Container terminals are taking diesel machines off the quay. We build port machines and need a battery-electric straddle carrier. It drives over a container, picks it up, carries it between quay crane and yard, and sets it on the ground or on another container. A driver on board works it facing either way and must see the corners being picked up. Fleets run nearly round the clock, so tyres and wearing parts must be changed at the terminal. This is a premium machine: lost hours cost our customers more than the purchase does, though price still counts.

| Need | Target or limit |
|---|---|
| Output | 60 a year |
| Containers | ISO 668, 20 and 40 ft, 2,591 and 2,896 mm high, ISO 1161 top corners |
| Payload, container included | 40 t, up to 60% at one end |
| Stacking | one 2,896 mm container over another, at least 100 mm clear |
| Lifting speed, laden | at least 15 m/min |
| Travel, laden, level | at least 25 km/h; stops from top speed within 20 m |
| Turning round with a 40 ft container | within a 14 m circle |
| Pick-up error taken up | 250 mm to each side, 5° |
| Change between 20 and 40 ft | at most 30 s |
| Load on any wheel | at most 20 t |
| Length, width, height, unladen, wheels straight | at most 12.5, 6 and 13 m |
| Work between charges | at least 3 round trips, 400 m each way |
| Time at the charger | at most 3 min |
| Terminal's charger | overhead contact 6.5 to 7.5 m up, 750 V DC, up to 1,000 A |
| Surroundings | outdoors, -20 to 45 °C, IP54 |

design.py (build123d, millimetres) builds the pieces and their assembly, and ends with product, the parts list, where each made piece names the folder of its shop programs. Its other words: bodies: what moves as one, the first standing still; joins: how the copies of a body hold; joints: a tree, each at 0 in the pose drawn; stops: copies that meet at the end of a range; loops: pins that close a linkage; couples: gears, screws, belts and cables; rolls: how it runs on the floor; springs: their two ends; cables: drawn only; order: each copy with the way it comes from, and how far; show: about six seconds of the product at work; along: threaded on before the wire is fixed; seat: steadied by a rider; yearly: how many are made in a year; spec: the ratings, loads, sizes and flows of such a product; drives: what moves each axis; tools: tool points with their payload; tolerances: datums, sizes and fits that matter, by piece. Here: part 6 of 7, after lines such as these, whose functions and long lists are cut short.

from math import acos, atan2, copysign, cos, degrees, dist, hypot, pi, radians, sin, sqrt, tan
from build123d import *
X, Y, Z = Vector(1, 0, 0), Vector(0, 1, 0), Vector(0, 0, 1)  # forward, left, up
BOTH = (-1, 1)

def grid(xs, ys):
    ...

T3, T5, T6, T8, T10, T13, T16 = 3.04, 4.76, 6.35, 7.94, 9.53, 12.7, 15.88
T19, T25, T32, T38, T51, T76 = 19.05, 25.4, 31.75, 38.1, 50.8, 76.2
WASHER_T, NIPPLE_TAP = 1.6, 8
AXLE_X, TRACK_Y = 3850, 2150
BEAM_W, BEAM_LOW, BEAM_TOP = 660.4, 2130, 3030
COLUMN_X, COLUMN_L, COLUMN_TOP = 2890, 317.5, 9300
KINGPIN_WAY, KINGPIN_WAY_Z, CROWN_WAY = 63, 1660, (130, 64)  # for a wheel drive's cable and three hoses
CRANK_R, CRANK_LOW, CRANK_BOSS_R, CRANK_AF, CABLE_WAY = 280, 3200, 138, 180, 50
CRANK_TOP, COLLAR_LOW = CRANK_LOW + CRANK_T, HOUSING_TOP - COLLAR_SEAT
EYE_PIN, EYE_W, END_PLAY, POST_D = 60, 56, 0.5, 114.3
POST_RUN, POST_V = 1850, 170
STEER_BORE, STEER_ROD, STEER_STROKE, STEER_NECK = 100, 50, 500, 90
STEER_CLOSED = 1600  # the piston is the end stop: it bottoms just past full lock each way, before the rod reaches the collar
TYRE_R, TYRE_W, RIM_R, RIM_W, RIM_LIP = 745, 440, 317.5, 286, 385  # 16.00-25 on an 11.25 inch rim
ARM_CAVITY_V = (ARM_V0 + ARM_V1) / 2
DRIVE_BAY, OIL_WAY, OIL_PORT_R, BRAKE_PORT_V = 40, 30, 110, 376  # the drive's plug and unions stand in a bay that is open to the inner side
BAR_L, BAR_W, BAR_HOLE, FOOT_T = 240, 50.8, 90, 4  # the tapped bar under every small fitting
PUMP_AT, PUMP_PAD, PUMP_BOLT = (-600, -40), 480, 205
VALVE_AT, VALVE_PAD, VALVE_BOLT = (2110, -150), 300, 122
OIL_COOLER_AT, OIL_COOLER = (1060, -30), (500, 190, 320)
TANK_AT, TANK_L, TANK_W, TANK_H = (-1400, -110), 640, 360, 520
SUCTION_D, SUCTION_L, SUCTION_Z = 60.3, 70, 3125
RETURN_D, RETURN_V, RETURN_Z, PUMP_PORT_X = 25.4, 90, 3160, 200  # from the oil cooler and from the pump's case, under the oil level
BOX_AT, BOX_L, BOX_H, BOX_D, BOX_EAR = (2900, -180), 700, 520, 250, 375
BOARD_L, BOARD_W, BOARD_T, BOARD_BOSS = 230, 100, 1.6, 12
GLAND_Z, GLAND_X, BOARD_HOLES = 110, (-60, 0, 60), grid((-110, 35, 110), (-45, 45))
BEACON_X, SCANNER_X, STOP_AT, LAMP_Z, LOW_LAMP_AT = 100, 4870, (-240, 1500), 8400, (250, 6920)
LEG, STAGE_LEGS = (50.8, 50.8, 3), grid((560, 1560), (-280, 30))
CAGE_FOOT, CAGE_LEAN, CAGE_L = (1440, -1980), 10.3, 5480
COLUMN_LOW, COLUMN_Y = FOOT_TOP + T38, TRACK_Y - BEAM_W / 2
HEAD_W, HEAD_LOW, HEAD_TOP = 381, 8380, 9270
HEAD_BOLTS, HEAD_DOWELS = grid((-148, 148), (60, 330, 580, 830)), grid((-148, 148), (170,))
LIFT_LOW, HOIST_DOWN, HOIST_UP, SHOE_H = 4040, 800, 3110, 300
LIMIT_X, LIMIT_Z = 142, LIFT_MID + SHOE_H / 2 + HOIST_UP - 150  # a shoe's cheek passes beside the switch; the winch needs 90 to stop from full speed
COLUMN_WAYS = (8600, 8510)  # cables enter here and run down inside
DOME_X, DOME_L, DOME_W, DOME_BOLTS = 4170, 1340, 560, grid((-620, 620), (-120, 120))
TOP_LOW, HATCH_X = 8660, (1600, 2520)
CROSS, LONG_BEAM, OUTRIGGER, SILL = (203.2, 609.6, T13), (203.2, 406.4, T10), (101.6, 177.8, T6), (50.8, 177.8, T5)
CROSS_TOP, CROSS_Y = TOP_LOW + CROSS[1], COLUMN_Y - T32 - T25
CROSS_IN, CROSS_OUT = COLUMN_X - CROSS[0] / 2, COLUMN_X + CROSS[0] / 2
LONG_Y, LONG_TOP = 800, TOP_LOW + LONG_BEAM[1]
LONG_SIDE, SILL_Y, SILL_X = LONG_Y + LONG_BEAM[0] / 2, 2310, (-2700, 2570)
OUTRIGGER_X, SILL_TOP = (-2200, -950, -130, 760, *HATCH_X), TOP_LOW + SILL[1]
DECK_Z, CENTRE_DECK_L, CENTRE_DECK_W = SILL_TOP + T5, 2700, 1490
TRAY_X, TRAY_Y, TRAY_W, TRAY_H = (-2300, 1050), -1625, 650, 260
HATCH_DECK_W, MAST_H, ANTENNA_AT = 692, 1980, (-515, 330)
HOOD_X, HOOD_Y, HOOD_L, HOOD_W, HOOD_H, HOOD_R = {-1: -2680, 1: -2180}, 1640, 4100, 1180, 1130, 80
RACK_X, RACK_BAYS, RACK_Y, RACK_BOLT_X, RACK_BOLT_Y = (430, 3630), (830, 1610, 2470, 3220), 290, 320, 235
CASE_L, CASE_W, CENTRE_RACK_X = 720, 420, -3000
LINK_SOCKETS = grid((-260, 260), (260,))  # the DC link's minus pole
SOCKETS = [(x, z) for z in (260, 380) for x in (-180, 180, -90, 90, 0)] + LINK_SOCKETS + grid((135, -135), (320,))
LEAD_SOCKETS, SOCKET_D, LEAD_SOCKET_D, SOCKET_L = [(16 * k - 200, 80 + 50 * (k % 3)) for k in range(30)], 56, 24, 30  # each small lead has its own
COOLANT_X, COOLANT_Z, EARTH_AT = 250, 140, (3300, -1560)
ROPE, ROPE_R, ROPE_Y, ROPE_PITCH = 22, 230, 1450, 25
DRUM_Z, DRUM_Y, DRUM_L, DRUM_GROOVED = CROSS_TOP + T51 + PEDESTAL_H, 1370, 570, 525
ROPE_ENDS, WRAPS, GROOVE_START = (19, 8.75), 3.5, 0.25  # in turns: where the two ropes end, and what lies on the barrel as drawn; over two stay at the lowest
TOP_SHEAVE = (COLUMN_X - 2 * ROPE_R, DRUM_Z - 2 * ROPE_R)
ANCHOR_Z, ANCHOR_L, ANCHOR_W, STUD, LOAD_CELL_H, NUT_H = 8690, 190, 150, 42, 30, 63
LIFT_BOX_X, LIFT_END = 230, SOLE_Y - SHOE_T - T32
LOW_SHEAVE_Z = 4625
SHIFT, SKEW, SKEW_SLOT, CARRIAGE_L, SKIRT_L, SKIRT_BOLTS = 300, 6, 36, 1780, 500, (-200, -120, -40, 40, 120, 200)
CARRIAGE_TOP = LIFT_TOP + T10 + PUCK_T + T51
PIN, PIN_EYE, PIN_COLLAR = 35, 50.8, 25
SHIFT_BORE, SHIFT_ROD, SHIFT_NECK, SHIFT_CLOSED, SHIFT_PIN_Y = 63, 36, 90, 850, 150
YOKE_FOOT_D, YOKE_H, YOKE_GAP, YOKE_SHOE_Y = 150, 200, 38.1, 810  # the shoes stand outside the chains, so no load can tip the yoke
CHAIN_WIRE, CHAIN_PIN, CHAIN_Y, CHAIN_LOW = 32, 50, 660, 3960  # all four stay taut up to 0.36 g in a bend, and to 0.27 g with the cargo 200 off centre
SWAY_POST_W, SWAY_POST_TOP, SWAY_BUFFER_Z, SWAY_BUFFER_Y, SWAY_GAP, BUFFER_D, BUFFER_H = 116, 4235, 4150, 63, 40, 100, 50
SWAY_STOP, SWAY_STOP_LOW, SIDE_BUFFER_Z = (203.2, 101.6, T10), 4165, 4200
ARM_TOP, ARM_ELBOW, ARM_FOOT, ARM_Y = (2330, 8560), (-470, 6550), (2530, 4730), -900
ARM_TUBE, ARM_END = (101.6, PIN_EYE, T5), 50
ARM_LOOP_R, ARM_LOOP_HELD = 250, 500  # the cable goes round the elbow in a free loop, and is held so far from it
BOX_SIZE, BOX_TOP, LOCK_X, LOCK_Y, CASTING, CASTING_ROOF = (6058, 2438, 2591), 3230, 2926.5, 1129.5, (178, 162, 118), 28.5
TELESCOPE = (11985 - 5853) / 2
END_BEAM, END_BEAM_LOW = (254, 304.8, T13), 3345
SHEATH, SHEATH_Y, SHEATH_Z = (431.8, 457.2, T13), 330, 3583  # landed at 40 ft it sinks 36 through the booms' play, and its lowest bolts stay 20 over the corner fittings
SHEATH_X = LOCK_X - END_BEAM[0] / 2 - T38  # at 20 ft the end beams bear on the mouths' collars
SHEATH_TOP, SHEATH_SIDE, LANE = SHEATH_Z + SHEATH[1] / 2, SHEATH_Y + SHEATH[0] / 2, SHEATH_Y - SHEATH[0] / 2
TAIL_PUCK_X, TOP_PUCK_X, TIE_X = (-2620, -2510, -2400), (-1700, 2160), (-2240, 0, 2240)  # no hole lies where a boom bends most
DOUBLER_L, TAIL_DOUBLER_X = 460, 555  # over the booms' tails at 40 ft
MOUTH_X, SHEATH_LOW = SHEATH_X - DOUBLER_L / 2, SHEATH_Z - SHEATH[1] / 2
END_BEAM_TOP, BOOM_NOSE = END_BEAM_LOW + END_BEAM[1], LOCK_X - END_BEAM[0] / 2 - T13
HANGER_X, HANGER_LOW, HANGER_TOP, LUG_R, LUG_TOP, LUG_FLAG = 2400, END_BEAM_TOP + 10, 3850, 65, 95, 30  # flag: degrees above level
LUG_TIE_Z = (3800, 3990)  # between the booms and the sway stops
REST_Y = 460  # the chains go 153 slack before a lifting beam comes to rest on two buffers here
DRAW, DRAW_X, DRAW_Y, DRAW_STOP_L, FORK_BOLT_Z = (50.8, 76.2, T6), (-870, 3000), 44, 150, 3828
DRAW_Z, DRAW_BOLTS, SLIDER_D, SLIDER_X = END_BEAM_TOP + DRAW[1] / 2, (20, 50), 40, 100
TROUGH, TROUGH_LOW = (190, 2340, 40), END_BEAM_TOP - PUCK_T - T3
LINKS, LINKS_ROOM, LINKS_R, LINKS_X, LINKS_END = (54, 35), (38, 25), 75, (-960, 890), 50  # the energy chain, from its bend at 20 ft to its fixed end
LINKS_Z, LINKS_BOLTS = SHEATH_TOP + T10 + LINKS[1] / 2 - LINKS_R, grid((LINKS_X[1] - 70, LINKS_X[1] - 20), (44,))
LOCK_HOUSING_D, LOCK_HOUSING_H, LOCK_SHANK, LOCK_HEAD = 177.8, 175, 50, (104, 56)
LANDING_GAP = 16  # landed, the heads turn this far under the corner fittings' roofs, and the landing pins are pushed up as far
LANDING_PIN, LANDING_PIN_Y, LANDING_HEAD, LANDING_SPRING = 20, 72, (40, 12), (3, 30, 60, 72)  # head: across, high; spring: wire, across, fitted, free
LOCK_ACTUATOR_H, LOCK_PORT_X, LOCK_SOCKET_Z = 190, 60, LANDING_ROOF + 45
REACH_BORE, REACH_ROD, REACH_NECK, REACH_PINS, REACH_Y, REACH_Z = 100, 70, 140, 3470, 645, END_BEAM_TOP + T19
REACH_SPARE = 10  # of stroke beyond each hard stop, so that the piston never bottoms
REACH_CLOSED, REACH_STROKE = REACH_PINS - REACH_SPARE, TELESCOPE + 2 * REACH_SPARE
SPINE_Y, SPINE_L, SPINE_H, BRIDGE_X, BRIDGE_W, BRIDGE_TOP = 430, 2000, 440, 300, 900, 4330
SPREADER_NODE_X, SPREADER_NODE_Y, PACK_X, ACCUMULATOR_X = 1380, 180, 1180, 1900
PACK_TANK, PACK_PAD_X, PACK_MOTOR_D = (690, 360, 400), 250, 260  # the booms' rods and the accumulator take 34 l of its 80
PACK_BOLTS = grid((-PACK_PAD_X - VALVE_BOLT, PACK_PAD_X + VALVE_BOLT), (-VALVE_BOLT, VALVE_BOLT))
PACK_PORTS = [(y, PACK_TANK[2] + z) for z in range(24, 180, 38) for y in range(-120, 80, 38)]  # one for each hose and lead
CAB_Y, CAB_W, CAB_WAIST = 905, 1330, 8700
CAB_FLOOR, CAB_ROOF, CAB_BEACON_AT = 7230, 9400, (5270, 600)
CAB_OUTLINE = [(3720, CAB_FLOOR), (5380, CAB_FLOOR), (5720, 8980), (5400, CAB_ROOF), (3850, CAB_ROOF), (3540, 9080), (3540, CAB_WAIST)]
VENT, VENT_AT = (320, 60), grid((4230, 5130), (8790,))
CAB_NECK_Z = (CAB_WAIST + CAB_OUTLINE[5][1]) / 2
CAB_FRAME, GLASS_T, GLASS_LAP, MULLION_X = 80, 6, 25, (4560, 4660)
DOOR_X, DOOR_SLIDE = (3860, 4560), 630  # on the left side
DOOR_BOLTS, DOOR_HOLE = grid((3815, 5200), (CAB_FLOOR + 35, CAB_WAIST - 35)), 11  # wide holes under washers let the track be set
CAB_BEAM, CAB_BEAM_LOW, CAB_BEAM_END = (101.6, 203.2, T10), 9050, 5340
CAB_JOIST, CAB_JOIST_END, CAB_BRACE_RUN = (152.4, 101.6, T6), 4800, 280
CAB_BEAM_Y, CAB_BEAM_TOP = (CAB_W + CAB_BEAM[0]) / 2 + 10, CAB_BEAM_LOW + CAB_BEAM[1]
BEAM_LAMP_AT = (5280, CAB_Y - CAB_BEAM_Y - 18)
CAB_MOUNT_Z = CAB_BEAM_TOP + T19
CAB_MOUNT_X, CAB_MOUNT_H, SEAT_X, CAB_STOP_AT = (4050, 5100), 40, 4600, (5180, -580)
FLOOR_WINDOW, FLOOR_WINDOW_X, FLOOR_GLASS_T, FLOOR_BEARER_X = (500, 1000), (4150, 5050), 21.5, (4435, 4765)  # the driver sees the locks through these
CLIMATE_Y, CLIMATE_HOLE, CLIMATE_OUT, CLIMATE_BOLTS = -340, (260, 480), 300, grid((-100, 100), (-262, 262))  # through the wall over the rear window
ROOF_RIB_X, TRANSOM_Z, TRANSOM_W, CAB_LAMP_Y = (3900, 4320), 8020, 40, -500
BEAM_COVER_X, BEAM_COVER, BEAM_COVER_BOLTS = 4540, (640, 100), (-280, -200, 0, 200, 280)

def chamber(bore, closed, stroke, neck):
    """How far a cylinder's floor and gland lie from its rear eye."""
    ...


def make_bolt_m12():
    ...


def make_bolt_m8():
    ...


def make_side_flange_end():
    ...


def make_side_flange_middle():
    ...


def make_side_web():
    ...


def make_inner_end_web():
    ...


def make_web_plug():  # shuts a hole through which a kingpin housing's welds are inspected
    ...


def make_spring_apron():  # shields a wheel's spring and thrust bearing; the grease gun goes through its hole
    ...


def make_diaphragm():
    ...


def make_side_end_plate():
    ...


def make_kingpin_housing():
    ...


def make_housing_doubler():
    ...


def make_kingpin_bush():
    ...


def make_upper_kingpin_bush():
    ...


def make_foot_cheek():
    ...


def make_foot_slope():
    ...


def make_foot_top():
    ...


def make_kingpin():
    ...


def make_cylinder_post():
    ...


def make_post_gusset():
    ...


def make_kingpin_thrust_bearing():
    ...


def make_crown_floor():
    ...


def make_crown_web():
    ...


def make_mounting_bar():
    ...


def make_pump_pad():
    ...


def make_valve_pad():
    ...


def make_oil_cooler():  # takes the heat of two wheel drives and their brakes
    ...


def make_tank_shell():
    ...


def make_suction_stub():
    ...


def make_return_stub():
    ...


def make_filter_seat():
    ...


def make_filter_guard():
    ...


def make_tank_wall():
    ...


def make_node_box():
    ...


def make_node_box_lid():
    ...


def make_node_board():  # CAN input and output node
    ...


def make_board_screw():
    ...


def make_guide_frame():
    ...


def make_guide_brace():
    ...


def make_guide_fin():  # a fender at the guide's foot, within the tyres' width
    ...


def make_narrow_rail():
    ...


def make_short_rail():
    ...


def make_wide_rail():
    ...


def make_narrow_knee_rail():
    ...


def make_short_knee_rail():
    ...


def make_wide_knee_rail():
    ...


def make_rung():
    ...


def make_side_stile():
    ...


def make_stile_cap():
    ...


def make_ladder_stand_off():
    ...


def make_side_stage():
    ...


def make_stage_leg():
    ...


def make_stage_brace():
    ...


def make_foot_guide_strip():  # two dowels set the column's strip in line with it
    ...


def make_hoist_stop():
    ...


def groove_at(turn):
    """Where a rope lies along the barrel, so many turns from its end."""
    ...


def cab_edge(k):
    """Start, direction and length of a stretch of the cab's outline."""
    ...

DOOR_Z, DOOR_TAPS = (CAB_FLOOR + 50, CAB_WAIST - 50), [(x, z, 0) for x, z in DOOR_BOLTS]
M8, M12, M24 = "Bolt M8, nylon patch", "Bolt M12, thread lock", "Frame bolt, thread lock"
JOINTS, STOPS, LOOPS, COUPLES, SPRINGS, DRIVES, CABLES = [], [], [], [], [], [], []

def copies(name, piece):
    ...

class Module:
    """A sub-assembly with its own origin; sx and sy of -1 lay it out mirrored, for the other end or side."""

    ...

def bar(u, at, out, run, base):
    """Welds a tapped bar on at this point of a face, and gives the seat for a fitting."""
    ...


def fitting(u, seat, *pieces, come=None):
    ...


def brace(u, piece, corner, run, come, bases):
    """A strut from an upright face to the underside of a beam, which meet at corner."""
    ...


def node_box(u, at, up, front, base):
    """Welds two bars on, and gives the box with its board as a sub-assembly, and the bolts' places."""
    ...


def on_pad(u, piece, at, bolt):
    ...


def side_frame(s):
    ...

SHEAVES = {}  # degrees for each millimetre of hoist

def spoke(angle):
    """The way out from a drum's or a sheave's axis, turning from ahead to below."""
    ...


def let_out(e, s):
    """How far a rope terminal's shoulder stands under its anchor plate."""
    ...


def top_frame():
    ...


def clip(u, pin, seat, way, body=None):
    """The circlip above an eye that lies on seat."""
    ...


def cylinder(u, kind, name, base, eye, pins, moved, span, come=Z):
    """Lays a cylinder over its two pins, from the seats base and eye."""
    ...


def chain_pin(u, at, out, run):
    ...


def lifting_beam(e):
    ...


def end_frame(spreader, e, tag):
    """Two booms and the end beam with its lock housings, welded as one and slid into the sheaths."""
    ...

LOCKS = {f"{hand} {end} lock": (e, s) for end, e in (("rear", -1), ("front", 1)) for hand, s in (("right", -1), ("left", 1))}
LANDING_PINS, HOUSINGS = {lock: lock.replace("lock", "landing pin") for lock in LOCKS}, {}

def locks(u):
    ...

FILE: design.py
def spreader():
    u = Module("spreader", "spreader")
    sheaths = u.step([u.copy(f"{hand} sheath", u.along((-SHEATH_X, s * SHEATH_Y, SHEATH_Z), X, Y)) for hand, s in zip(("Right", "Left"), BOTH)], Z)
    uprights = {(e, s): u.put("Sway post", u.flat((e * COLUMN_X, s * (LANE - T25 / 2), CHAIN_LOW), X * e, Z), weld=sheaths[s > 0]) for e, s in grid(BOTH, BOTH)}
    ties = u.put_all("Sheath tie", [u.along((x, -LANE, TROUGH_LOW - END_BEAM[0] / 2), Y, Z) for x in TIE_X], weld=sheaths)
    for e in BOTH:
        u.put("Chain trough", u.flat((e * TROUGH[1] / 2, 0, TROUGH_LOW + TROUGH[2]), Y, -Z), weld=[ties[1], ties[1 + e]])
    bridge = u.put_all("Bridge plate", [u.flat((e * BRIDGE_X, 0, SHEATH_TOP), Y, Z) for e in BOTH], weld=sheaths)
    u.put("Bridge roof", u.flat((0, 0, BRIDGE_TOP), Y, Z), weld=bridge)
    posts, collars = {}, {}
    for (e, plate), (s, tube) in grid(list(zip(BOTH, bridge)), list(zip(BOTH, sheaths))):
        w = u.view(sx=e, sy=s)
        over = w.put("Tail doubler", w.flat((TAIL_DOUBLER_X, SHEATH_Y, SHEATH_TOP + T38 / 2)), weld=tube)
        under = w.put("Mouth doubler", w.flat((MOUTH_X, SHEATH_Y, SHEATH_LOW - T38 / 2), X, -Y * e), -Z, 300, weld=tube)
        cheek = w.put("Hanger cheek", w.flat((COLUMN_X, SHEATH_SIDE + T32 / 2, CHAIN_LOW), X, Z), Y, 300, weld=tube)
        collars[e] = w.put("Mouth collar", w.flat((SHEATH_X + T38 / 2, SHEATH_Y, SHEATH_Z), Y, Z), X, 300, weld=[tube, under, cheek, uprights[e, s]])
        w.put_all("Chain lug", [w.flat((COLUMN_X + k * (YOKE_GAP + T25) / 2, CHAIN_Y, CHAIN_LOW), Y, Z) for k in BOTH], Z, 700, weld=[cheek, uprights[e, s]])
        w.put("Buffer pad", w.flat((COLUMN_X - LIFT_BOX_X, REST_Y, SHEATH_TOP + T25 / 2)), weld=tube)
        spine = w.put("Spine", w.flat((BRIDGE_X + T13 / 2, SPINE_Y, SHEATH_TOP), X, Z), weld=[tube, plate, over])
        w.put("Spine flange", w.flat((BRIDGE_X + (T13 + SPINE_L - 200) / 2, SPINE_Y, SHEATH_TOP + SPINE_H + T13 / 2)), weld=[spine, plate])
        if e == s:
            bracket = w.put("Cylinder bracket", w.flat((LOCK_X - REACH_PINS, SHEATH_SIDE, REACH_Z - T25 / 2), X, Y), Y, 600, weld=[tube, bridge[e < 0]])
            posts[e] = w.put("Stub pin", w.along((LOCK_X - REACH_PINS, REACH_Y, REACH_Z)), Z, 200, weld=bracket)
            w.put("Chain shelf", w.flat((0, DRAW_Y, SHEATH_TOP + T10 / 2)), weld=tube)
    for e, k in grid(BOTH, BOTH):
        u.put("Lug tie", u.flat((e * COLUMN_X + k * (YOKE_GAP + T25) / 2, 0, sum(LUG_TIE_Z) / 2), Y, Z), X * k, 100, weld=[uprights[e, s] for s in BOTH])
        u.put("Buffer plate", u.flat((e * COLUMN_X + k * (SWAY_POST_W + T25) / 2, 0, SWAY_BUFFER_Z), Y, Z), weld=[uprights[e, s] for s in BOTH])
    shelf = Vector(0, -SHEATH_SIDE - VALVE_PAD / 2, END_BEAM_TOP + T25)
    u.put_all("Valve pad", [u.flat(shelf + Vector(x, 0, -T25 / 2)) for x in (ACCUMULATOR_X, PACK_X - PACK_PAD_X, PACK_X + PACK_PAD_X)], -Y, 300, weld=sheaths[0])
    box, box_bolts = node_box(u, (SPREADER_NODE_X, SPREADER_NODE_Y, SHEATH_TOP), Z, -Y, sheaths[1])
    for e, tag in zip(BOTH, ("rear", "front")):
        w, half = end_frame(u, e, tag), u.view(sx=e, sy=e)
        fork = half.put("Stop fork", half.flat((HANGER_X - T38 / 2, 0, END_BEAM_TOP), Y, Z), Z, 700)
        half.bolts("Fork bolt, thread lock", [(HANGER_X - T38, s * (LANE - T25 / 2), FORK_BOLT_Z) for s in BOTH], -X, travel=80)
        unit = cylinder(half, "Telescope", f"{tag} telescope cylinder", (LOCK_X - REACH_PINS, REACH_Y, REACH_Z + PIN_COLLAR),
                        (LOCK_X, REACH_Y, REACH_Z + PIN_COLLAR), (posts[e], w.pin), w.body, (-REACH_SPARE, TELESCOPE + REACH_SPARE), [Z * 96, X * 3800])
        place = half.along((0, DRAW_Y, LINKS_Z))
        half.step([half.copy("Energy chain", place), half.copy("Energy chain bracket", place, w.body)], [Z * 5, -X * 1200, Z * 900])
        half.bolts(M8, [(x, DRAW_Y + y, SHEATH_TOP + T10 + FOOT_T) for x, y in LINKS_BOLTS], travel=60)
        half.bolts(M8, [(DRAW_X[0] + x, DRAW_Y, END_BEAM_TOP + DRAW[1] + FOOT_T) for x in DRAW_BOLTS], come=[Z * 40, -Y * DRAW_Y, Z * 1500], body=w.body)
        u.joint(f"{tag} telescope", "slide", "spreader", w.body, (e * SHEATH_X, 0, SHEATH_Z), X * e, (0, TELESCOPE))
        # A locked container ties the two ends together, so at either length one of these stops takes its braking force, and the shock valves spare the cylinders
        u.stops(f"{tag} telescope", (0, w.beam, collars[e]), (TELESCOPE, w.stop, fork))
        DRIVES.append({"joint": f"{tag} telescope", "by": unit, "rated": 25000, "peak": 30000, "speed": 125})
    u.put("Spreader power pack", u.along(shelf + X * PACK_X), Z, 1300)
    u.bolts(M12, [shelf + Vector(PACK_X + x, y, T13) for x, y in PACK_BOLTS], travel=60)
    on_pad(u, "Accumulator", shelf + X * ACCUMULATOR_X, VALVE_BOLT)
    for e, s in grid(BOTH, BOTH):
        post = Vector(e * COLUMN_X, 0, SWAY_BUFFER_Z)
        u.bolts("Sway buffer", [post + Vector(s * (SWAY_POST_W / 2 + T25), k * SWAY_BUFFER_Y) for k in BOTH], X * s, travel=100)
        u.bolts("Sway buffer", [(post.X, s * LANE, SIDE_BUFFER_Z)], Y * s, travel=100)
        u.bolts("Sway buffer", [(e * (COLUMN_X - LIFT_BOX_X), s * REST_Y, SHEATH_TOP + T25)], travel=100)
    u.fit(box, [Z * 40, -Y * 200, Z * 900])
    u.bolts(M8, box_bolts, travel=40)
    locks(u)
    return u


def cable_arm(u, top_pin, foot_pin):
    top, elbow, foot = (Vector(x, ARM_Y, z) for x, z in (ARM_TOP, ARM_ELBOW, ARM_FOOT))
    upper = u.part("upper cable arm", body="upper cable arm")
    run = (elbow - top).normalized()
    tube = upper.put("Upper cable arm", upper.along(top - run * ARM_END - Y * PIN_EYE / 2, run, Y.cross(run)))
    pin = upper.put("Stub pin", upper.along(elbow, Y), Y, 100, weld=tube)
    u.fit(upper, -Y, 150)
    clip(u, top_pin, top, -Y)
    run = (elbow - foot).normalized()
    u.put("Lower cable arm", u.along(foot - run * ARM_END + Y * (PIN_COLLAR + PIN_EYE / 2), run, Y.cross(run)), Y, 150, body="lower cable arm")
    clip(u, pin, elbow + Y * PIN_COLLAR, Y, upper.body)
    clip(u, foot_pin, foot + Y * PIN_COLLAR, Y, "front lifting beam")
    # The arm's pins have no stops; their ranges are what the hoist's stroke uses
    u.joint("cable arm shoulder", "hinge", "frame", upper.body, top - Y * PIN_EYE / 2, Y, (-10, 22))
    u.joint("cable arm elbow", "hinge", upper.body, "lower cable arm", elbow + Y * (PIN_COLLAR + PIN_EYE / 2), Y, (-56, 18))
    LOOPS.append({"between": ["lower cable arm", "front lifting beam"], "at": list(foot + Y * (PIN_COLLAR + PIN_EYE / 2)), "axis": list(Y)})

def cab_beams(u):
    """Gives the seat of the lamp under the inner beam's end."""
    for s in BOTH:
        y, under = CAB_Y + s * CAB_BEAM_Y, CAB_BEAM_LOW - CAB_JOIST[0]
        beam = u.put("Cab beam", u.along((CROSS_OUT, y, CAB_BEAM_LOW + CAB_BEAM[1] / 2), X, Y * s), X, weld=u.front)
        u.put_all("Mount pad", [u.flat((x, y, CAB_MOUNT_Z - T19 / 2)) for x in CAB_MOUNT_X], Z, 200, weld=beam)
        u.put("Cab beam cap", u.flat((CAB_BEAM_END + T5 / 2, y, CAB_BEAM_LOW + CAB_BEAM[1] / 2), Y, Z), X, 100, weld=beam)
        joist = u.put("Cab joist", u.along((CROSS_OUT, y, CAB_BEAM_LOW - CAB_JOIST[0] / 2), X, Z), X, weld=[u.front, beam])
        brace(u, "Cab brace", (CROSS_OUT, y, under), CAB_BRACE_RUN, X, [u.front, joist])
        if s < 0:
            lamp = bar(u, (*BEAM_LAMP_AT, CAB_BEAM_LOW), -Z, X, beam)
    return lamp


def cab(carrier):
    u = Module("cab", origin=(0, CAB_Y, 0))

    def face(k, lift):
        """The middle of a stretch of the outline, lifted off it."""
        start, run, length = cab_edge(k)
        along, out = Vector(run.X, 0, run.Y), Vector(run.Y, 0, -run.X)
        return u.flat(Vector(start.X, 0, start.Y) + along * length / 2 + out * lift, along, Y), out

    floor = u.put("Cab floor", face(0, T6 / 2)[0])
    u.put("Valve pad", u.flat((SEAT_X, 0, CAB_FLOOR + T25 / 2)), weld=floor)
    bearers = u.put_all("Cab floor bearer", [u.along((x, -CAB_W / 2, CAB_FLOOR - T6 - LEG[1] / 2), Y) for x in FLOOR_BEARER_X], -Z, 200, weld=floor)
    lamps = [bar(u, (x, CAB_LAMP_Y, CAB_FLOOR - T6 - LEG[1]), -Z, Y, bearer) for x, bearer in zip(FLOOR_BEARER_X, bearers)]
    stop = bar(u, (*CAB_STOP_AT, CAB_FLOOR), Z, X, floor)
    lower, upper = {}, {}
    for s, piece in zip(BOTH, ("Cab window side", "Cab door side")):
        place = u.flat((0, s * (CAB_W - T5) / 2, 0), X, Z)
        lower[s] = u.put(piece, place, Y * s, 300, weld=floor)
        upper[s] = u.put("Cab upper side", place, Y * s, 300, weld=lower[s])
        u.put_all("Cab hanger", [u.flat((x, s * CAB_BEAM_Y, CAB_MOUNT_Z + CAB_MOUNT_H + T13 / 2), X, Y * s) for x in CAB_MOUNT_X], Y * s, 300, weld=upper[s])
    panels, low, high = {}, list(lower.values()), list(upper.values())
    for k, piece, t, sides in ((1, "front", T5, low + high), (2, "brow", T5, high), (3, "roof", T3, high), (4, "shoulder", T3, high), (5, "neck", T6, high), (6, "back", T5, low)):
        panels[k] = u.put(f"Cab {piece}", *face(k, t / 2), 300, weld=sides)
    u.put_all("Roof rib", [u.flat((x, 0, CAB_ROOF + 1.5 * T3), Y, -X) for x in ROOF_RIB_X], Z, 100, weld=panels[3])
    beacon = bar(u, (*CAB_BEACON_AT, CAB_ROOF + T3), Z, X, panels[3])
    start, run, length = cab_edge(1)
    spot, ahead = start + run * (length - BAR_W / 2 - 2), face(1, 0)[1]
    wiper = bar(u, Vector(spot.X, 0, spot.Y) + ahead * T5, ahead, Y, panels[1])
    u.put("Cab grommet", u.along((CAB_OUTLINE[5][0] - T6, 0, CAB_NECK_Z), X), -X, 50, press=panels[5])
    seat = Vector(SEAT_X, 0, CAB_FLOOR + T25)
    unit = u.step([u.copy("Seat base", u.along(seat)), u.copy("Seat", u.along(seat), "seat")], [Z * 120, X * 2000])
    for s in BOTH:
        u.bolts(M12, [seat + Vector(e * VALVE_BOLT, s * VALVE_BOLT, T13) for e in BOTH], come=[Z * 150, Y * s * 900])
    u.joint("seat", "hinge", "frame", "seat", seat, Z, (0, 180))
    DRIVES.append({"joint": "seat", "by": unit, "rated": 120, "peak": 200, "speed": 45, "brake": True})
    fitting(u, stop, "Emergency stop box", "Emergency stop button", come=[Z * 250, -Y * 500])
    fitting(u, beacon, "Beacon")
    for lamp in lamps:
        fitting(u, lamp, "Work lamp")
    wall = Vector(CAB_OUTLINE[5][0] - T6, CLIMATE_Y, CAB_NECK_Z)
    u.put("Climate unit", u.along(wall, -X, Z), -X, 500)
    u.bolts(M8, [wall + Vector(-FOOT_T, y, z) for z, y in CLIMATE_BOLTS], -X, travel=40)
    for x in FLOOR_WINDOW_X:
        u.put("Floor glass", u.along((x, 0, CAB_FLOOR)), [Z * 200, Y * 1500] if x < SEAT_X else [Z * 200, X * 1500], glue=floor)

    def glaze(s, *panes):
        for piece, frame in panes:
            u.put(piece, u.flat((0, s * (CAB_W + GLASS_T) / 2, 0), X, Z), Y * s, 300, glue=frame[s])

    for s in BOTH:
        u.put_all("Cab vent", [u.along((x, s * CAB_W / 2, z), Y * s) for x, z in VENT_AT], Y * s, 50, press=upper[s])
    glaze(1, ("Quarter glass", lower), ("Brow side glass", upper))
    place = u.flat((0, CAB_W / 2, 0), X, Z)
    door = u.step([u.copy("Door track", place), u.copy("Door leaf", place, "door")], Y, 300)
    for x, z in DOOR_BOLTS:
        for piece, lift in (("Washer M8", 0), (M8, WASHER_T)):
            u.bolts(piece, [(x, CAB_W / 2 - T5 - lift, z)], -Y, [-Y * 100, Vector((SEAT_X - x) / 4, 0, CAB_WAIST - 160 - z), -Y * 1600])
    glaze(-1, ("Side glass", lower), ("Quarter glass", lower), ("Brow side glass", upper))
    for k, piece in ((1, "Windscreen"), (2, "Brow glass"), (6, "Rear glass")):
        u.put(piece, *face(k, T5 + GLASS_T / 2), 300, glue=panels[k])
    fitting(u, wiper, "Wiper")
    u.joint("door", "slide", "frame", "door", (sum(DOOR_X) / 2, CAB_W / 2 + 24, sum(DOOR_Z) / 2), X, (0, DOOR_SLIDE), holds_by=door)
    u.stops("door", (0, *door), (DOOR_SLIDE, *door))
    mounts = [Vector(x, CAB_Y + s * CAB_BEAM_Y, CAB_MOUNT_Z) for x, s in grid(CAB_MOUNT_X, BOTH)]
    for s in BOTH:
        at = Vector(BEAM_COVER_X, CAB_Y + s * (CAB_BEAM_Y + CAB_BEAM[0] / 2), CAB_BEAM_LOW + CAB_BEAM[1] / 2)
        carrier.put("Cab beam cover", carrier.flat(at + Y * s * T5 / 2, X, Z), Y * s, 100)
        carrier.bolts(M8, [at + Vector(x, s * T5, 0) for x in BEAM_COVER_BOLTS], Y * s, travel=40)
    carrier.put_all("Cab mount", [carrier.along(at) for at in mounts], Z, 100)
    carrier.fit(u, [Z * 5, X * 3000])
    carrier.bolts(M12, [at + Z * (CAB_MOUNT_H + T13) for at in mounts], travel=200)


# ---------------------------------------------------------------- ropes, cables and hoses
POWER, SIGNAL, HOSE, EARTH = "orange rubber", "black rubber", "#2b2b2e rubber", "#7f9a2a rubber"
TRUNK_X, TRUNK_Y, FOOT_WAY_Z = 2580, 1180, 3450
LOCK_LINES = [(10, HOSE, -11, (-LOCK_PORT_X, 0, LOCK_ACTUATOR_H)), (10, HOSE, 11, (LOCK_PORT_X, 0, LOCK_ACTUATOR_H)), (6, SIGNAL, 0, (0, LANDING_PIN_Y, LOCK_SOCKET_Z))]


def cable(u, d, finish, *way):
    """A cable through these corners, bent at 3.2 diameters; a name among them is the body that holds what follows, a number its radius."""
    body, radius, corners, radii = "frame", 3.2 * d, [], []
    for entry in way:
        if isinstance(entry, str):
            body, radius = entry, 3.2 * d
        elif isinstance(entry, int):
            radius = entry
        elif not corners or (u.point(entry) - corners[-1][1]).length > 1:
            corners.append((body, u.point(entry)))
            radii.append(radius)
    legs = [b - a for (_, a), (_, b) in zip(corners, corners[1:])]
    through = [(*corners[0], legs[0])]
    for (body, corner), radius, before, after in zip(corners[1:], radii[1:], legs, legs[1:]):
        reach = min(radius * tan(radians(before.get_angle(after)) / 2) + 5, 0.49 * before.length, 0.49 * after.length)
        through += [(body, corner - before.normalized() * reach, before), (body, corner + after.normalized() * reach, after)]
    laid(d, finish, through + [(*corners[-1], legs[-1])])


def laid(d, finish, through):
    CABLES.append({"d": d, "finish": finish, "through": [[body, [round(c, 1) for c in at], [round(c, 3) for c in way.normalized()]] for body, at, way in through]})


def ropes():
    for s, (turn, tag, e) in grid(BOTH, list(zip(ROPE_ENDS, ("rear", "front"), BOTH))):
        through = []
        for k in range(round(16 * WRAPS) + 1):
            t = turn - k / 16
            out, centre = spoke(360 * t), Vector(-COLUMN_X, s * (DRUM_Y - groove_at(t)), DRUM_Z)
            through.append(("winch" if k < 16 * WRAPS - 2 else "frame", centre + out * ROPE_R, out.cross(Y) + Y * s * ROPE_PITCH / (2 * pi * ROPE_R)))
        top, low = Vector(TOP_SHEAVE[0], s * ROPE_Y, TOP_SHEAVE[1]), Vector(e * COLUMN_X, s * ROPE_Y, LOW_SHEAVE_Z)
        if e > 0:
            through += [("frame", top + out * ROPE_R, Y.cross(out)) for out in map(spoke, (270, 315, 360))]
        through += [(f"{tag} lifting beam", low + out * ROPE_R, out.cross(Y)) for out in map(spoke, (180, 135, 90, 45, 0))]
        laid(ROPE, "blackened steel", through + [("frame", low + Vector(ROPE_R, 0, ANCHOR_Z - let_out(e, s) - 280 - LOW_SHEAVE_Z), Z)])


def from_socket(s, bay, socket, lane, under):
    """From a socket in the right (-1) or left hood to a lane in front of it, and on down through the deck to this height."""
    x, z = HOOD_X[s] + RACK_BAYS[bay] + s * socket[0], DECK_Z + T25 + socket[1]
    return [(x, s * (HOOD_Y + RACK_Y - CASE_W / 2 - SOCKET_L), z), (x, s * lane, z)] + ([(x, s * lane, under)] if under else [])


def plug(s, bay, k, under=None):
    socket = SOCKETS[k]
    return from_socket(s, bay, socket, 1335 if socket[1] > SOCKETS[0][1] else 1465 if socket in LINK_SOCKETS and not under else 1420, under)


FREE_SOCKETS = {s: iter(LEAD_SOCKETS) for s in BOTH}


def small_plug(s, under=None):
    """From the next free small socket of the contactor box (-1) or the control cabinet."""
    return from_socket(s, 3, next(FREE_SOCKETS[s]), 1447, under)


def across(start, y):
    """Goes on from the last of these corners, across to y."""
    return [*start, (start[-1][0], y, start[-1][2])]


def down_column(e, s, way, *socket):
    """From the left hood, under the top frame, into a column and down to its foot; socket: bay and number, or none for a small lead."""
    z, x = COLUMN_WAYS[way], e * (COLUMN_X + (30, -30)[way])
    start = plug(1, *socket, z) if socket else small_plug(1, z)
    if s < 0:
        start = across(start, -TRUNK_Y + 50 * way)
    if way and e < 0 and s < 0:  # on the right rear column these run outside
        x, y = COLUMN_L / 2 + 12 - COLUMN_X, (120 if socket else 155) - TRACK_Y
        return [*start, (-TRUNK_X, start[-1][1], z), (-TRUNK_X, y, z), (x, y, z), (x, y, 4070), (-2610, y, 3870), (-2470, -TRACK_Y - 60, FOOT_WAY_Z + 100)]
    return [*start, (e * TRUNK_X, start[-1][1], z), (e * TRUNK_X, s * TRACK_Y, z), (x, s * TRACK_Y, z), (x, s * TRACK_Y, FOOT_WAY_Z)]


def ports(base, run, bore, *sizes):
    """The tops of a cylinder's two ports."""
    floor, gland = chamber(bore, *sizes)
    return [base + run * along + Z * 0.72 * bore for along in (floor + 0.2 * bore, gland - 0.2 * bore)]


def from_node(x, y, z, up):
    """From a plug on the board of the node box that stands here, out through its gland."""
    back, edge = y + BOX_D / 2, BOX_H / 2 - BOARD_W / 2 + 8
    return [(x, back - depth, z + up * (T19 + h)) for depth, h in ((BOARD_BOSS + 14, edge), (110, edge), (110, GLAND_Z), (-30, GLAND_Z))]


def top_wiring(u):
    for bay, k in ((0, 1), (1, 1), (2, 1)):  # three packs in series, and their monitoring
        cable(u, 36, POWER, *plug(-1, bay, 0), *plug(-1, bay + 1, k)[::-1])
        cable(u, 10, SIGNAL, *plug(-1, bay, 2), *small_plug(-1)[::-1])
    cable(u, 36, POWER, *plug(-1, 0, 1), *plug(-1, 3, 6)[::-1])
    for k, d, finish, socket in ((-1, 22, EARTH, 3), (0, 36, POWER, 4), (1, 36, POWER, 9)):  # from the charging dome: earth with pilot, plus and minus
        y, z, x = 90 * k - TRACK_Y + 130, 8480 - 45 * k, COLUMN_X + COLUMN_L / 2 + 22
        inlet = plug(-1, 3, socket, z)
        cable(u, d, finish, (DOME_X - DOME_L / 2 + 90, y, 6930), (x, y, 6930), (x, y, 8250 - 45 * k), (x, -1590, 8250 - 45 * k), (2300, -1590, 8250 - 45 * k),
              (1300, inlet[-1][1] - 60, z), *inlet[::-1])
    x, z = HOOD_X[-1] + EARTH_AT[0] - BAR_HOLE, DECK_Z + T19 + 9
    cable(u, 13, EARTH, (x, EARTH_AT[1] + 40, z), (x, -1335, z), *plug(-1, 3, 5, z + 200)[::-1])
    for s, bay in zip(BOTH, (0, 1)):  # coolant goes from a cooler through the three packs, or the three inverters, and back
        port = lambda k, e: [(HOOD_X[s] + RACK_BAYS[k] + e * COOLANT_X, s * y, DECK_Z + T25 + COOLANT_Z) for y in (HOOD_Y + RACK_Y - CASE_W / 2 - SOCKET_L, 1390)]
        for k in (0, 1):
            cable(u, 25, HOSE, *port(k, 1), *port(k + 1, -1)[::-1])
        for k, e in ((0, -1), (2, 1)):
            start, x, z, level = port(k, e), CENTRE_RACK_X + RACK_BAYS[bay] + e * COOLANT_X, 8590 + 15 * e, LONG_TOP + T5 + T25 + COOLANT_Z
            turn = x if s > 0 else TRAY_X[0] - 90 + 30 * e
            lane = [(turn, s * 1390, z)] if k or s < 0 else []
            cable(u, 25, HOSE, *start, (start[-1][0], s * 1390, z), *lane, (turn, 480, z), (x, 480, z), (x, 480, level), (x, CASE_W / 2 + SOCKET_L, level))
    for d, finish, socket, k, z in ((36, POWER, 2, 1, 8560), (36, POWER, 11, 11, 8560), (14, SIGNAL, 7, 6, 8620)):  # the DC link's two poles, and control, from hood to hood
        near, far = plug(-1, 3, socket, z), plug(1, 3, k, z)
        cable(u, d, finish, *near, (far[-1][0], near[-1][1], z), *far[::-1])
    for bay in range(3):
        for out, back in ((1, 0), (11, 10)):
            cable(u, 36, POWER, *plug(1, bay, out), *plug(1, bay + 1, back)[::-1])
        cable(u, 10, SIGNAL, *plug(1, bay, 4), *small_plug(1)[::-1])
    start = plug(1, 0, 0, 8470)  # the hoist motor's cable goes under the frame, away from the ropes
    cable(u, 44, POWER, *across(start, 480), (start[-1][0], 480, 9900), (-2700, 480, 9900), (-3000, 430, 9900), (-COLUMN_X - 420, 430, 9900))
    centre = lambda bay, dx, z: [(CENTRE_RACK_X + RACK_BAYS[bay] + dx, y, h) for y, h in ((CASE_W / 2 + SOCKET_L * (bay == 3), z), (480, z))]
    low, level = LONG_TOP + T5 + T25 + 100, LONG_TOP + T5 + T25 + SOCKETS[0][1]
    for d, finish, start, source, z in ((30, POWER, centre(2, 250, low), (0, 2), 8420),  # brake resistor
                                        (12, POWER, centre(3, 180, level), (3, 4), 8420), (12, POWER, centre(3, 260, level), (3, 12), 8440),  # the converter's plus and minus
                                        (18, SIGNAL, centre(3, 90, level), (3, 5), 8380), (18, SIGNAL, [*centre(3, -90, level), (355, 480, level - 130)], (3, 13), 8350)):  # 24 V and its return
        end = plug(1, *source, z)
        cable(u, d, finish, *start, (start[-1][0], 480, z), (end[-1][0], 480, z), *end[::-1])
    for bay in (0, 1):
        cable(u, 12, SIGNAL, *centre(bay, 0, low), *centre(3, (-180, -260)[bay], level)[::-1])
    cable(u, 8, SIGNAL, (ANTENNA_AT[0], ANTENNA_AT[1] + 20, low), (ANTENNA_AT[0], 480, low), *centre(3, 0, level)[::-1])
    for e, s in grid(BOTH, BOTH):  # lamps, limit switches and load cells
        lane = s * (TRUNK_Y + 60)
        start = lambda: across(small_plug(1, 8640), lane)
        x, y = e * (COLUMN_X - COLUMN_L / 2 - T19 - 30), s * (TRACK_Y + 200)
        cable(u, 8, SIGNAL, *start(), (e * 2620, lane, 8620), (e * 2620, y, 8620), (x, y, 8560), (x, y, LAMP_Z + 25))
        if s > 0:
            x, y = e * (COLUMN_X - LIMIT_X), COLUMN_Y - T19 - 26
            cable(u, 6, SIGNAL, *start(), (e * 2590, lane, 8570), (e * 2590, y, 8570), (e * 2590, y, 8300), (x, y, 8150), (x, y, LIMIT_Z + 55))
        x, z = e * COLUMN_X + ROPE_R, ANCHOR_Z + T38 + LOAD_CELL_H / 2
        cable(u, 6, SIGNAL, *start(), (x + 130, lane, 8640), (x + 130, s * ROPE_Y, 8640), (x + 130, s * ROPE_Y, z), (x + 45, s * ROPE_Y, z))
    x, y = -COLUMN_X + COLUMN_L / 2 + 8, -TRACK_Y - 120
    low_lamp = Vector(x + T19 + 22, LOW_LAMP_AT[0] - TRACK_Y, LOW_LAMP_AT[1] + 25)
    cable(u, 8, SIGNAL, (low_lamp.X, y - 80, LAMP_Z - 25), (x, y - 80, 8200), (x, low_lamp.Y, 8000), (x, low_lamp.Y, 7150), low_lamp)
    cable(u, 8, SIGNAL, (x + T19 + 10, y - 80, LAMP_Z + 25), (x + T19 + 10, y - 80, 8560), (x, y + 40, 8620), (x, y + 40, 9370), (20 - COLUMN_X - BEACON_X, y, 9370))
    x, y, top = HATCH_X[0], -SILL_Y - SILL[0] / 2, SILL_TOP + MAST_H + T19 + 30
    cable(u, 8, SIGNAL, *across(small_plug(1, 8640), -TRUNK_Y), (x - 80, -TRUNK_Y, 8640), (x - 80, y - 40, 8640), (x, y - 40, 8900), (x, y - 40, top), (x, y - 20, top))
    start, neck = across(plug(1, 3, 8, 8560), CAB_Y), CAB_NECK_Z
    inlet = [(3380, CAB_Y, neck), (3680, CAB_Y, neck)]
    y, z = CAB_Y - CAB_W / 2 + 20, CAB_FLOOR - T6 - LEG[1] - T19 - 30
    for x in FLOOR_BEARER_X:  # the lamps under the cab
        cable(u, 8, SIGNAL, *across(small_plug(1, 8560), CAB_Y - 20), (3380, CAB_Y - 20, 8560), (3530, y, 8560), (3700, y, z), (x - 120, y, z), (x - 120, CAB_Y + CAB_LAMP_Y, z), (x - 25, CAB_Y + CAB_LAMP_Y, z))
    x, y = BEAM_LAMP_AT
    cable(u, 8, SIGNAL, *across(small_plug(1, 8560), y - 40), (3010, y - 40, 8640), (3010, y - 40, 9000), (x - 120, y - 40, 9000), (x - 120, y, 9000), (x - 25, y, 9000))
    cable(u, 20, SIGNAL, *start, (3380, CAB_Y, 8560), *inlet, (3830, CAB_Y, 7320), (SEAT_X - 110, CAB_Y, 7320))
    cable(u, 8, SIGNAL, (SEAT_X + 110, CAB_Y, 7290), (CAB_STOP_AT[0], CAB_Y, 7290), (CAB_STOP_AT[0], CAB_Y + CAB_STOP_AT[1] + 38, 7290))
    x, y = CAB_OUTLINE[5][0] - T6 - CLIMATE_OUT / 2, CAB_Y + CLIMATE_Y
    cable(u, 16, POWER, *across(plug(1, 3, 9, 8590), y), (x, y, 8590), (x, y, neck - CLIMATE_HOLE[0] / 2 - SOCKET_L))
    cable(u, 6, SIGNAL, (CAB_BEACON_AT[0], CAB_Y + CAB_BEACON_AT[1] - 20, 9465), (CAB_BEACON_AT[0], CAB_Y + 480, 9465), (5430, CAB_Y + 480, 9400), (5430, CAB_Y + 640, 9400), (5745, CAB_Y + 640, 8985), (5765, CAB_Y + 55, 8945))  # wiper
    x, y = CAB_BEACON_AT[0], CAB_Y + CAB_BEACON_AT[1]
    cable(u, 8, SIGNAL, (SEAT_X - 110, CAB_Y + 16, 7320), (3830, CAB_Y + 16, 7320), (3680, CAB_Y + 16, neck), (3490, CAB_Y + 16, neck), (3490, CAB_Y + 200, 9070),
          (3840, CAB_Y + 200, 9420), (x, CAB_Y + 200, 9420), (x, y - 120, 9450), (x, y - 20, 9450))


def side_wiring(u, s):
    hand, side = "left" if s > 0 else "right", u.view((0, s * TRACK_Y, 0), sy=-s)
    at = lambda *corners: [c if isinstance(c, str) else side.point(c) for c in corners]
    gland = lambda dx: [*from_node(BOX_AT[0] + dx, BOX_AT[1], BEAM_LOW, -1), (BOX_AT[0] + dx, 250, BEAM_LOW - T19 - GLAND_Z)]
    out_of_foot = lambda e, z: [(e * 2380, 0, FOOT_WAY_Z), (e * 2280, 60, 3100), (e * 2280, 350, 3100), (e * 2280, 350, z)]
    crown, valve, cooler = KINGPIN_WAY_Z - 7, Vector(*VALVE_AT, BEAM_TOP + T25), Vector(*OIL_COOLER_AT, BEAM_TOP + T25 + 120)
    for e, end in zip(BOTH, ("rear", "front")):
        def leg(dx, dv):
            """Through the column's foot, over the crank and down the kingpin and the arm to the wheel drive, so far from their middle."""
            x, spread = e * (AXLE_X + dx), e * (AXLE_X + (3.2 * dx or 24))
            oil = lambda r: (e * AXLE_X + e * copysign(r, dx) / sqrt(2), ARM_CAVITY_V, TYRE_R + r / sqrt(2))
            brake = [(x, v, TYRE_R + z) for v, z in ((ARM_CAVITY_V + dv, 275), (ARM_CAVITY_V + dv, 150), (BRAKE_PORT_V, 95), (BRAKE_PORT_V, DRIVE_BAY + 20))]
            return [(e * 3420, dv, FOOT_WAY_Z + dx), (e * 3560, dv, 3680 + dx), f"{hand} {end} leg", (x, dv, 3680 + dx), (x, dv, crown + dv),
                    (x, 140, crown + dv), (spread, ARM_CAVITY_V, crown + dv), (spread, ARM_CAVITY_V, 1350), *([oil(280), oil(OIL_PORT_R)] if dx else brake)]

        x = e * AXLE_X
        cable(u, 30, POWER, *down_column(e, s, 0, 1 + (e > 0), 2 + (s > 0)), *at(*leg(0, -9)[:4], (x, -9, 2900),
              (x, -16, 2000), (x, -16, crown - 9), (x, ARM_CAVITY_V + 17, crown - 9), (x, ARM_CAVITY_V + 17, 1420), (x, ARM_CAVITY_V - 9, 1250), (x, ARM_CAVITY_V - 9, TYRE_R + DRIVE_BAY + SOCKET_L)))
        for d, start, dx, dv in ((10, [valve + Vector(x, 60 * s, 340 + 14 * e) for x in (145, 220)], 0, 18),  # service brake
                                 (14, [valve + Vector(x, v, z + 20 * e) for x, v, z in ((95, 0, 260), (220, 0, 260), (260, 60, 340))], -13, 10),  # cooling oil, there and back
                                 (14, [cooler + Vector(x, 0, 20 * e) for x in (OIL_COOLER[0] / 2, 490 + 100 * e)], 13, 10)):
            lead = [(start[-1].X, dv + 40, FOOT_WAY_Z + dx - 30), (2520, dv, FOOT_WAY_Z + dx)] if e > 0 else [
                (start[-1].X, 345, start[-1].Z), (start[-1].X, 345, 2940 + 2 * dx), (-2200 + 2 * dx, 345, 2940 + 2 * dx), (-2200 + 2 * dx, 345, FOOT_WAY_Z + dx), (-2350, dv, FOOT_WAY_Z + dx)]
            cable(side, d, HOSE, *start, *lead, *leg(dx, dv))
        cable(u, 8, SIGNAL, *down_column(e, s, 1), *at(*out_of_foot(e, 2100), (e * 2400, 250, 2100), (e * 4040, 250, 2100), (e * 4060, 250, 1990), (e * 4820, 250, 1990),  # stop button
              (e * 4820, STOP_AT[0] + 60, 1990), (e * 4820, STOP_AT[0] + 60, STOP_AT[1]), (e * 4820, STOP_AT[0] + 38, STOP_AT[1])))
    cable(u, 20, SIGNAL, *down_column(-1, s, 1, 3, 2 + (s > 0)), *at((-2350, 0, FOOT_WAY_Z), (-2100, -310, 3060), (-1040, -310, 3060), (-1040, -310, 3640), (-900, -100, 3640), (-900, -100, 3485)))
    cable(u, 14, SIGNAL, *down_column(1, s, 1), *at(*out_of_foot(1, 2000), *gland(-60)[::-1]))
    cable(u, 8, SIGNAL, *down_column(1, s, 1), *at((2380, 0, FOOT_WAY_Z), (valve.X + 120, valve.Y + 60 * s, FOOT_WAY_Z + 30), valve + Vector(120, 60 * s, 370)))  # brake valve
    cable(u, 8, SIGNAL, *down_column(1, s, 1), *at((1950, 0, FOOT_WAY_Z), (1400, 0, FOOT_WAY_Z - 20), (1400, 0, cooler.Z + 60), cooler + Vector(OIL_COOLER[0] / 2, 30, 60)))  # fan
    stub, outer, inner = TANK_AT[0] + TANK_L / 2 + SUCTION_L - 2 * T6, TANK_AT[1] - RETURN_V, TANK_AT[1] + RETURN_V
    cable(side, 30, HOSE, cooler - X * OIL_COOLER[0] / 2, (680, cooler.Y, cooler.Z), (660, -215, RETURN_Z), (-200, -215, RETURN_Z), (-330, -262, RETURN_Z), (-800, -262, RETURN_Z),
          (-930, outer, RETURN_Z), (stub, outer, RETURN_Z))
    cable(side, 30, HOSE, (PUMP_AT[0] - PUMP_PORT_X, inner, RETURN_Z), (stub, inner, RETURN_Z))  # case drain
    cable(side, 10, HOSE, valve + Vector(-95, 30, 110), (1900, -120, 3165), (1800, -180, 3115), (-200, -180, 3115), (-310, -100, 3160), (PUMP_AT[0] + PUMP_PORT_X, -100, 3160))  # load sense
    cable(side, 14, SIGNAL, *gland(0), (2240, 370, 1970), (2240, 370, 3120), (2240, 60, 3120), (valve.X + 70, 60, 3120), valve + Vector(70, 130, 65))
    if s < 0:
        cable(u, 8, SIGNAL, *down_column(1, s, 1), *at(*out_of_foot(1, 2200), (SCANNER_X, 345, 2200), (SCANNER_X, 345, 3150), (SCANNER_X, 110, 3150)))
    cable(side, 63, HOSE, (stub, TANK_AT[1], SUCTION_Z), (PUMP_AT[0] - PUMP_PORT_X, TANK_AT[1], SUCTION_Z))
    cable(side, 25, HOSE, (PUMP_AT[0] + PUMP_PORT_X, PUMP_AT[1], 3130), (-300, PUMP_AT[1], 3130), (-200, -200, 3090), (1800, -200, 3090), (1900, -150, 3130), valve + Vector(-95, 0, 75))
    inlet = Vector(*TANK_AT, BEAM_TOP + TANK_H + T13 + 160)
    cable(side, 32, HOSE, valve + Vector(-95, -60, 110), (1800, -215, 3125), (-200, -215, 3125), (-330, -260, 3125), (-1035, -260, 3125), (-1035, -260, 3590),
          (-1035, 190, 3590), inlet + Vector(200, 300, 0), inlet + Y * 300, inlet + Y * 130)
    for k, end in zip((-1, 0, 1), ("rear", "middle", "front")):
        toward = 1 if k > 0 else -1
        post = Vector(k * AXLE_X - toward * POST_RUN, POST_V, CRANK_TOP + EYE_W / 2)
        run = Vector(toward * POST_RUN, CRANK_R - POST_V).normalized()
        ends = [*ports(post, run, STEER_BORE, STEER_CLOSED, STEER_STROKE, STEER_NECK), post + run * 500 + Z * 40]
        for j, (d, finish, port) in enumerate(zip((16, 16, 8), (HOSE, HOSE, SIGNAL), ends)):
            x, z = valve.X - 60 + 30 * k, FOOT_WAY_Z - 10 + 20 * j
            lead = [(x, valve.Y + 130, z - 20), (x, 100, z - 20)] if k >= 0 else [
                (x, valve.Y + 130, z - 50), (x + 60, 300 - 20 * j, z - 50), (x + 60, 300 - 20 * j, 3045), (-1800, 300 - 20 * j, 3045), (-1900, 300 - 20 * j, z)]
            cable(side, d, finish, *lead, f"{hand} {end} steering cylinder barrel", (port.X, port.Y, z), port)

def spreader_wiring(u):
    top, elbow, foot = (Vector(x, 0, z) for x, z in (ARM_TOP, ARM_ELBOW, ARM_FOOT))
    down, back = (elbow - top).normalized(), (foot - elbow).normalized()
    upper, lower = Y * (ARM_Y - PIN_EYE / 2) + Y.cross(down) * 68, Y * (ARM_Y + PIN_COLLAR + PIN_EYE / 2) + Y.cross(back) * 68
    out = (down - back).normalized() * ARM_LOOP_R
    loop = [elbow + Y * side.Y + out + Y.cross(out) * 0.8 * k for k, side in ((1, upper), (-1, lower))]
    pack, reach = Vector(PACK_X, -SHEATH_SIDE - VALVE_PAD / 2, END_BEAM_TOP + T25), PACK_TANK[0] / 2
    cable(u, 28, SIGNAL, *across(plug(1, 3, 7, 8460), -1000), (1900, -1000, 8500), "upper cable arm", top + down * 700 + upper, ARM_LOOP_R, elbow - down * ARM_LOOP_HELD + upper, *loop,
          "lower cable arm", ARM_LOOP_R, elbow + back * ARM_LOOP_HELD + lower, foot - back * 500 + lower,
          "spreader", (2150, -990, 4600), (1400, -990, 4480), pack + Vector(-250, 0, 800), pack + Vector(-250, 0, PACK_TANK[2] + 200))
    oval, z, free = BRIDGE_X + T13 / 2 + 1000, SHEATH_TOP + 170, iter(enumerate(PACK_PORTS))
    cable(u, 14, SIGNAL, "spreader", (oval, pack.Y + VALVE_PAD / 2 - 10, z), (oval, -200, z), (1820, -200, z), (1820, 390, z - 40),
          (SPREADER_NODE_X + 60, 390, SHEATH_TOP + T19 + GLAND_Z), *from_node(SPREADER_NODE_X + 60, SPREADER_NODE_Y, SHEATH_TOP, 1)[-2::-1])
    cable(u, 20, HOSE, "spreader", pack + Vector(reach, 0, 70), (ACCUMULATOR_X - 50, pack.Y, pack.Z + 70))

    def trunk():
        """From the next free port of the valves and the terminal box, through the spine, to the lane over the right sheath."""
        k, (y, h) = next(free)
        port, x, level = pack + Vector(-reach - 10, y, h), 750 - 24 * (k // 6), z - 20 + 18 * (k % 6)
        return ["spreader", port, (x, port.Y, port.Z), (x, port.Y, level), (x, 18 * (k // 6) - 226, level)]
    for e, tag in zip(BOTH, ("rear", "front")):
        base = Vector(e * (LOCK_X - REACH_PINS), e * REACH_Y, REACH_Z + PIN_COLLAR + PIN_EYE / 2)
        ends = [*ports(base, X * e, REACH_BORE, REACH_CLOSED, REACH_STROKE, REACH_NECK), base + X * e * 400 + Z * 0.575 * REACH_BORE]
        for d, finish, port, rise in zip((20, 20, 6), (HOSE, HOSE, SIGNAL), ends, (140, 175, 158)):
            start = across(trunk(), REACH_Y) if e > 0 else trunk()[:4]
            cable(u, d, finish, *start, (560, e * REACH_Y, base.Z + rise), f"{tag} telescope cylinder barrel", (port.X, port.Y, base.Z + rise), port)
        for hand, k in (("left", -1), ("right", 1)):
            post = Vector(e * COLUMN_X + k * LIFT_BOX_X, -k * (SHIFT_PIN_Y + SHIFT_CLOSED + SHIFT), CARRIAGE_TOP + PIN_COLLAR + PIN_EYE / 2)
            ends = [*ports(post, Y * k, SHIFT_BORE, SHIFT_CLOSED, 2 * SHIFT, SHIFT_NECK), post + Y * k * 400 + Z * 0.575 * SHIFT_BORE]
            for d, finish, port in zip((12, 12, 6), (HOSE, HOSE, SIGNAL), ends):  # the arch is the slack for the shift
                start = trunk()
                _, y, level = start[-1]
                cable(u, d, finish, *start, (e * 2350, y, level), (e * 2350, y, 4930), f"{tag} {hand} shift cylinder barrel", (port.X, port.Y, 4930), port)
        for s, (d, finish, dy, port) in grid(BOTH, LOCK_LINES):  # two hoses and the switches' lead for each lock, through the energy chain and the draw tube
            start, y, r, x = trunk(), e * DRAW_Y + dy, LINKS_R + 5.5 * s, e * (LINKS_X[1] + 50 - 6 * s)
            (_, lane, level), low, ahead = start[-1], LINKS_Z - r, e * (DRAW_X[1] + 50) + dy
            bend = [(e * (LINKS_X[0] - r * sin(a)), y, LINKS_Z + r * cos(a)) for a in (pi * (k + 0.5) / 8 for k in range(8))]
            end = Vector(e * LOCK_X + port[0], s * (LOCK_Y + port[1]), BOX_TOP + LOCK_HOUSING_H + port[2])
            cable(u, d, finish, *start, (x, lane, level), (x, y, level), (x, y, LINKS_Z + r), *bend, f"{tag} end frame", (ahead, y, low),
                  (ahead, s * 800, END_BEAM_TOP + 30), (end.X, s * 1000, END_BEAM_TOP + 20), (end.X, end.Y, END_BEAM_TOP + 20), end)


def wiring():
    u = Module("wiring")
    ropes()
    top_wiring(u)
    for s in BOTH:
        side_wiring(u, s)
    spreader_wiring(u)


def carrier():
    u, sides, beams, top = Module("carrier"), {s: side_frame(s) for s in BOTH}, {e: lifting_beam(e) for e in BOTH}, top_frame()
    u.fit(sides[-1])
    for beam in beams.values():
        u.fit(beam, Y, 6000)
    u.fit(sides[1], Y)
    u.fit(top, Z)
    for e, s in grid(BOTH, BOTH):
        u.put_all("Dowel", [u.along((e * COLUMN_X + x, s * CROSS_Y, HEAD_LOW + z), Y * s) for x, z in HEAD_DOWELS], [-Y * s * 80, -Z * 1200], press=sides[s].columns[e].pad)
    for e, s, k in [(e, s, k) for e, s in grid(BOTH, BOTH) for k in BOTH]:
        spots = [(e * COLUMN_X + x, s * CROSS_Y, HEAD_LOW + z) for x, z in HEAD_BOLTS if x * k > 0]
        u.bolts(M24, spots, -Y * s, [-Y * s * 75, -Z * 1200] if e < 0 < k else None, 58)
    u.bolts(M8, [(HATCH_X[1], CAGE_FOOT[1] + s * BAR_HOLE, TOP_LOW - T19 - T5) for s in BOTH], -Z, travel=40)
    cab(u)
    cable_arm(u, top.arm_pin, beams[1].arm_pin)
    u.fit(spreader(), [-Z * 650, X * 12000])
    for e, s in grid(BOTH, BOTH):
        chain_pin(u, (e * COLUMN_X, s * CHAIN_Y, CHAIN_LOW), X * e, Vector(0, -s * cos(radians(LUG_FLAG)), sin(radians(LUG_FLAG))))
    u.joint("skew", "hinge", "rear carriage", "spreader", (-COLUMN_X, 0, CARRIAGE_TOP), Z, (-SKEW, SKEW))
    # Unlocked, the container stays on the ground while the spreader rises
    u.joint("container", "slide", "spreader", "container", (0, 0, BOX_TOP), -Z, (-LANDING_GAP, HOIST_UP), loose=True, after={**landed(LANDING_GAP), **{lock: 90 for lock in LOCKS}})
    LOOPS.append({"between": ["front carriage", "spreader"], "type": "slot", "at": [COLUMN_X, 0, CARRIAGE_TOP], "axis": list(Z), "along": list(X)})
    COUPLES.append({"follows": "front hoist", "drive": "winch", "ratio": radians(ROPE_R / 2), "cable": True})
    for e, joint in zip(BOTH, ("hoist", "front hoist")):
        low, high = sides[-1].columns[e].hoist_stops
        u.stops(joint, (-HOIST_DOWN, beams[e].shoes[-1], low), (HOIST_UP, beams[e].shoes[-1], high))
    return u


def steered(front, middle, rear):
    return {f"{hand} {place} steering": angle for place, pair in (("front", front), ("middle", middle), ("rear", rear)) for hand, angle in zip(("left", "right"), pair)}


def hoisted(z):
    return {"hoist": z, **{name: round(z * rate) for name, rate in SHEAVES.items()}}


def shifted(front, rear):
    return {"front side shift": front, "rear side shift": rear}


def landed(lift):
    return {pin: lift for pin in LANDING_PINS.values()}


CARRIER = carrier()
wiring()
SPIN, SET_DOWN, CLEAR_LIFT = round(degrees(atan2(AXLE_X, TRACK_Y))), BOX_TOP - BOX_SIZE[2], 1900


if __name__ == "__main__":
    assembly = Compound(children=[
        *copies("Side flange middle", make_side_flange_middle()),  # Side flange middle
        *copies("Side flange end", make_side_flange_end()),  # Side flange end
        *copies("Kingpin housing", make_kingpin_housing()),  # Kingpin housing
        *copies("Diaphragm", make_diaphragm()),  # Diaphragm
        *copies("Side web", make_side_web()),  # Side web
        *copies("Inner end web", make_inner_end_web()),  # Inner end web
        *copies("Housing doubler", make_housing_doubler()),  # Housing doubler
        *copies("Spring apron", make_spring_apron()),  # Spring apron
        *copies("Side end plate", make_side_end_plate()),  # Side end plate
        *copies("Foot cheek", make_foot_cheek()),  # Foot cheek
        *copies("Foot top", make_foot_top()),  # Foot top
        *copies("Foot guide strip", make_foot_guide_strip()),  # Foot guide strip
        *copies("Hoist stop", make_hoist_stop()),  # Hoist stop
        *copies("Foot slope", make_foot_slope()),  # Foot slope
        *copies("Cylinder post", make_cylinder_post()),  # Cylinder post
        *copies("Post gusset", make_post_gusset()),  # Post gusset
        *copies("Pump pad", make_pump_pad()),  # Pump pad
        *copies("Valve pad", make_valve_pad()),  # Valve pad
        *copies("Tank shell", make_tank_shell()),  # Tank shell
        *copies("Tank wall", make_tank_wall()),  # Tank wall
        *copies("Suction stub", make_suction_stub()),  # Suction stub
        *copies("Return stub", make_return_stub()),  # Return stub
        *copies("Filter seat", make_filter_seat()),  # Filter seat
        *copies("Filter guard", make_filter_guard()),  # Filter guard
        *copies("Guide frame", make_guide_frame()),  # Guide frame
        *copies("Guide brace", make_guide_brace()),  # Guide brace
        *copies("Guide fin", make_guide_fin()),  # Guide fin
        *copies("Mounting bar", make_mounting_bar()),  # Mounting bar
        *copies("Node box", make_node_box()),  # Node box
        *copies("Node board", make_node_board()),  # Node board
        *copies("Board screw", make_board_screw()),  # Board screw
        *copies("Node box lid", make_node_box_lid()),  # Node box lid
        *copies("Bolt M8, nylon patch", make_bolt_m8()),  # Bolt M8, nylon patch
        *copies("Stage leg", make_stage_leg()),  # Stage leg
        *copies("Side stage", make_side_stage()),  # Side stage
        *copies("Narrow rail", make_narrow_rail()),  # Narrow rail
        *copies("Narrow knee rail", make_narrow_knee_rail()),  # Narrow knee rail
        *copies("Short rail", make_short_rail()),  # Short rail
        *copies("Short knee rail", make_short_knee_rail()),  # Short knee rail
        *copies("Wide rail", make_wide_rail()),  # Wide rail
        *copies("Wide knee rail", make_wide_knee_rail()),  # Wide knee rail
        *copies("Stage brace", make_stage_brace()),  # Stage brace
        *copies("Side stile", make_side_stile()),  # Side stile
        *copies("Rung", make_rung()),  # Rung
        *copies("Stile cap", make_stile_cap()),  # Stile cap
        *copies("Ladder stand-off", make_ladder_stand_off()),  # Ladder stand-off
        *copies("Web plug", make_web_plug()),  # Web plug
        *copies("Oil cooler", make_oil_cooler()),  # Oil cooler
        *copies("Bolt M12, thread lock", make_bolt_m12()),  # Bolt M12, thread lock
        *copies("Kingpin bush", make_kingpin_bush()),  # Kingpin bush
        *copies("Upper kingpin bush", make_upper_kingpin_bush()),  # Upper kingpin bush
        *copies("Kingpin thrust bearing", make_kingpin_thrust_bearing()),  # Kingpin thrust bearing
        *copies("Crown floor", make_crown_floor()),  # Crown floor
        *copies("Kingpin", make_kingpin()),  # Kingpin
        *copies("Crown web", make_crown_web()),  # Crown web
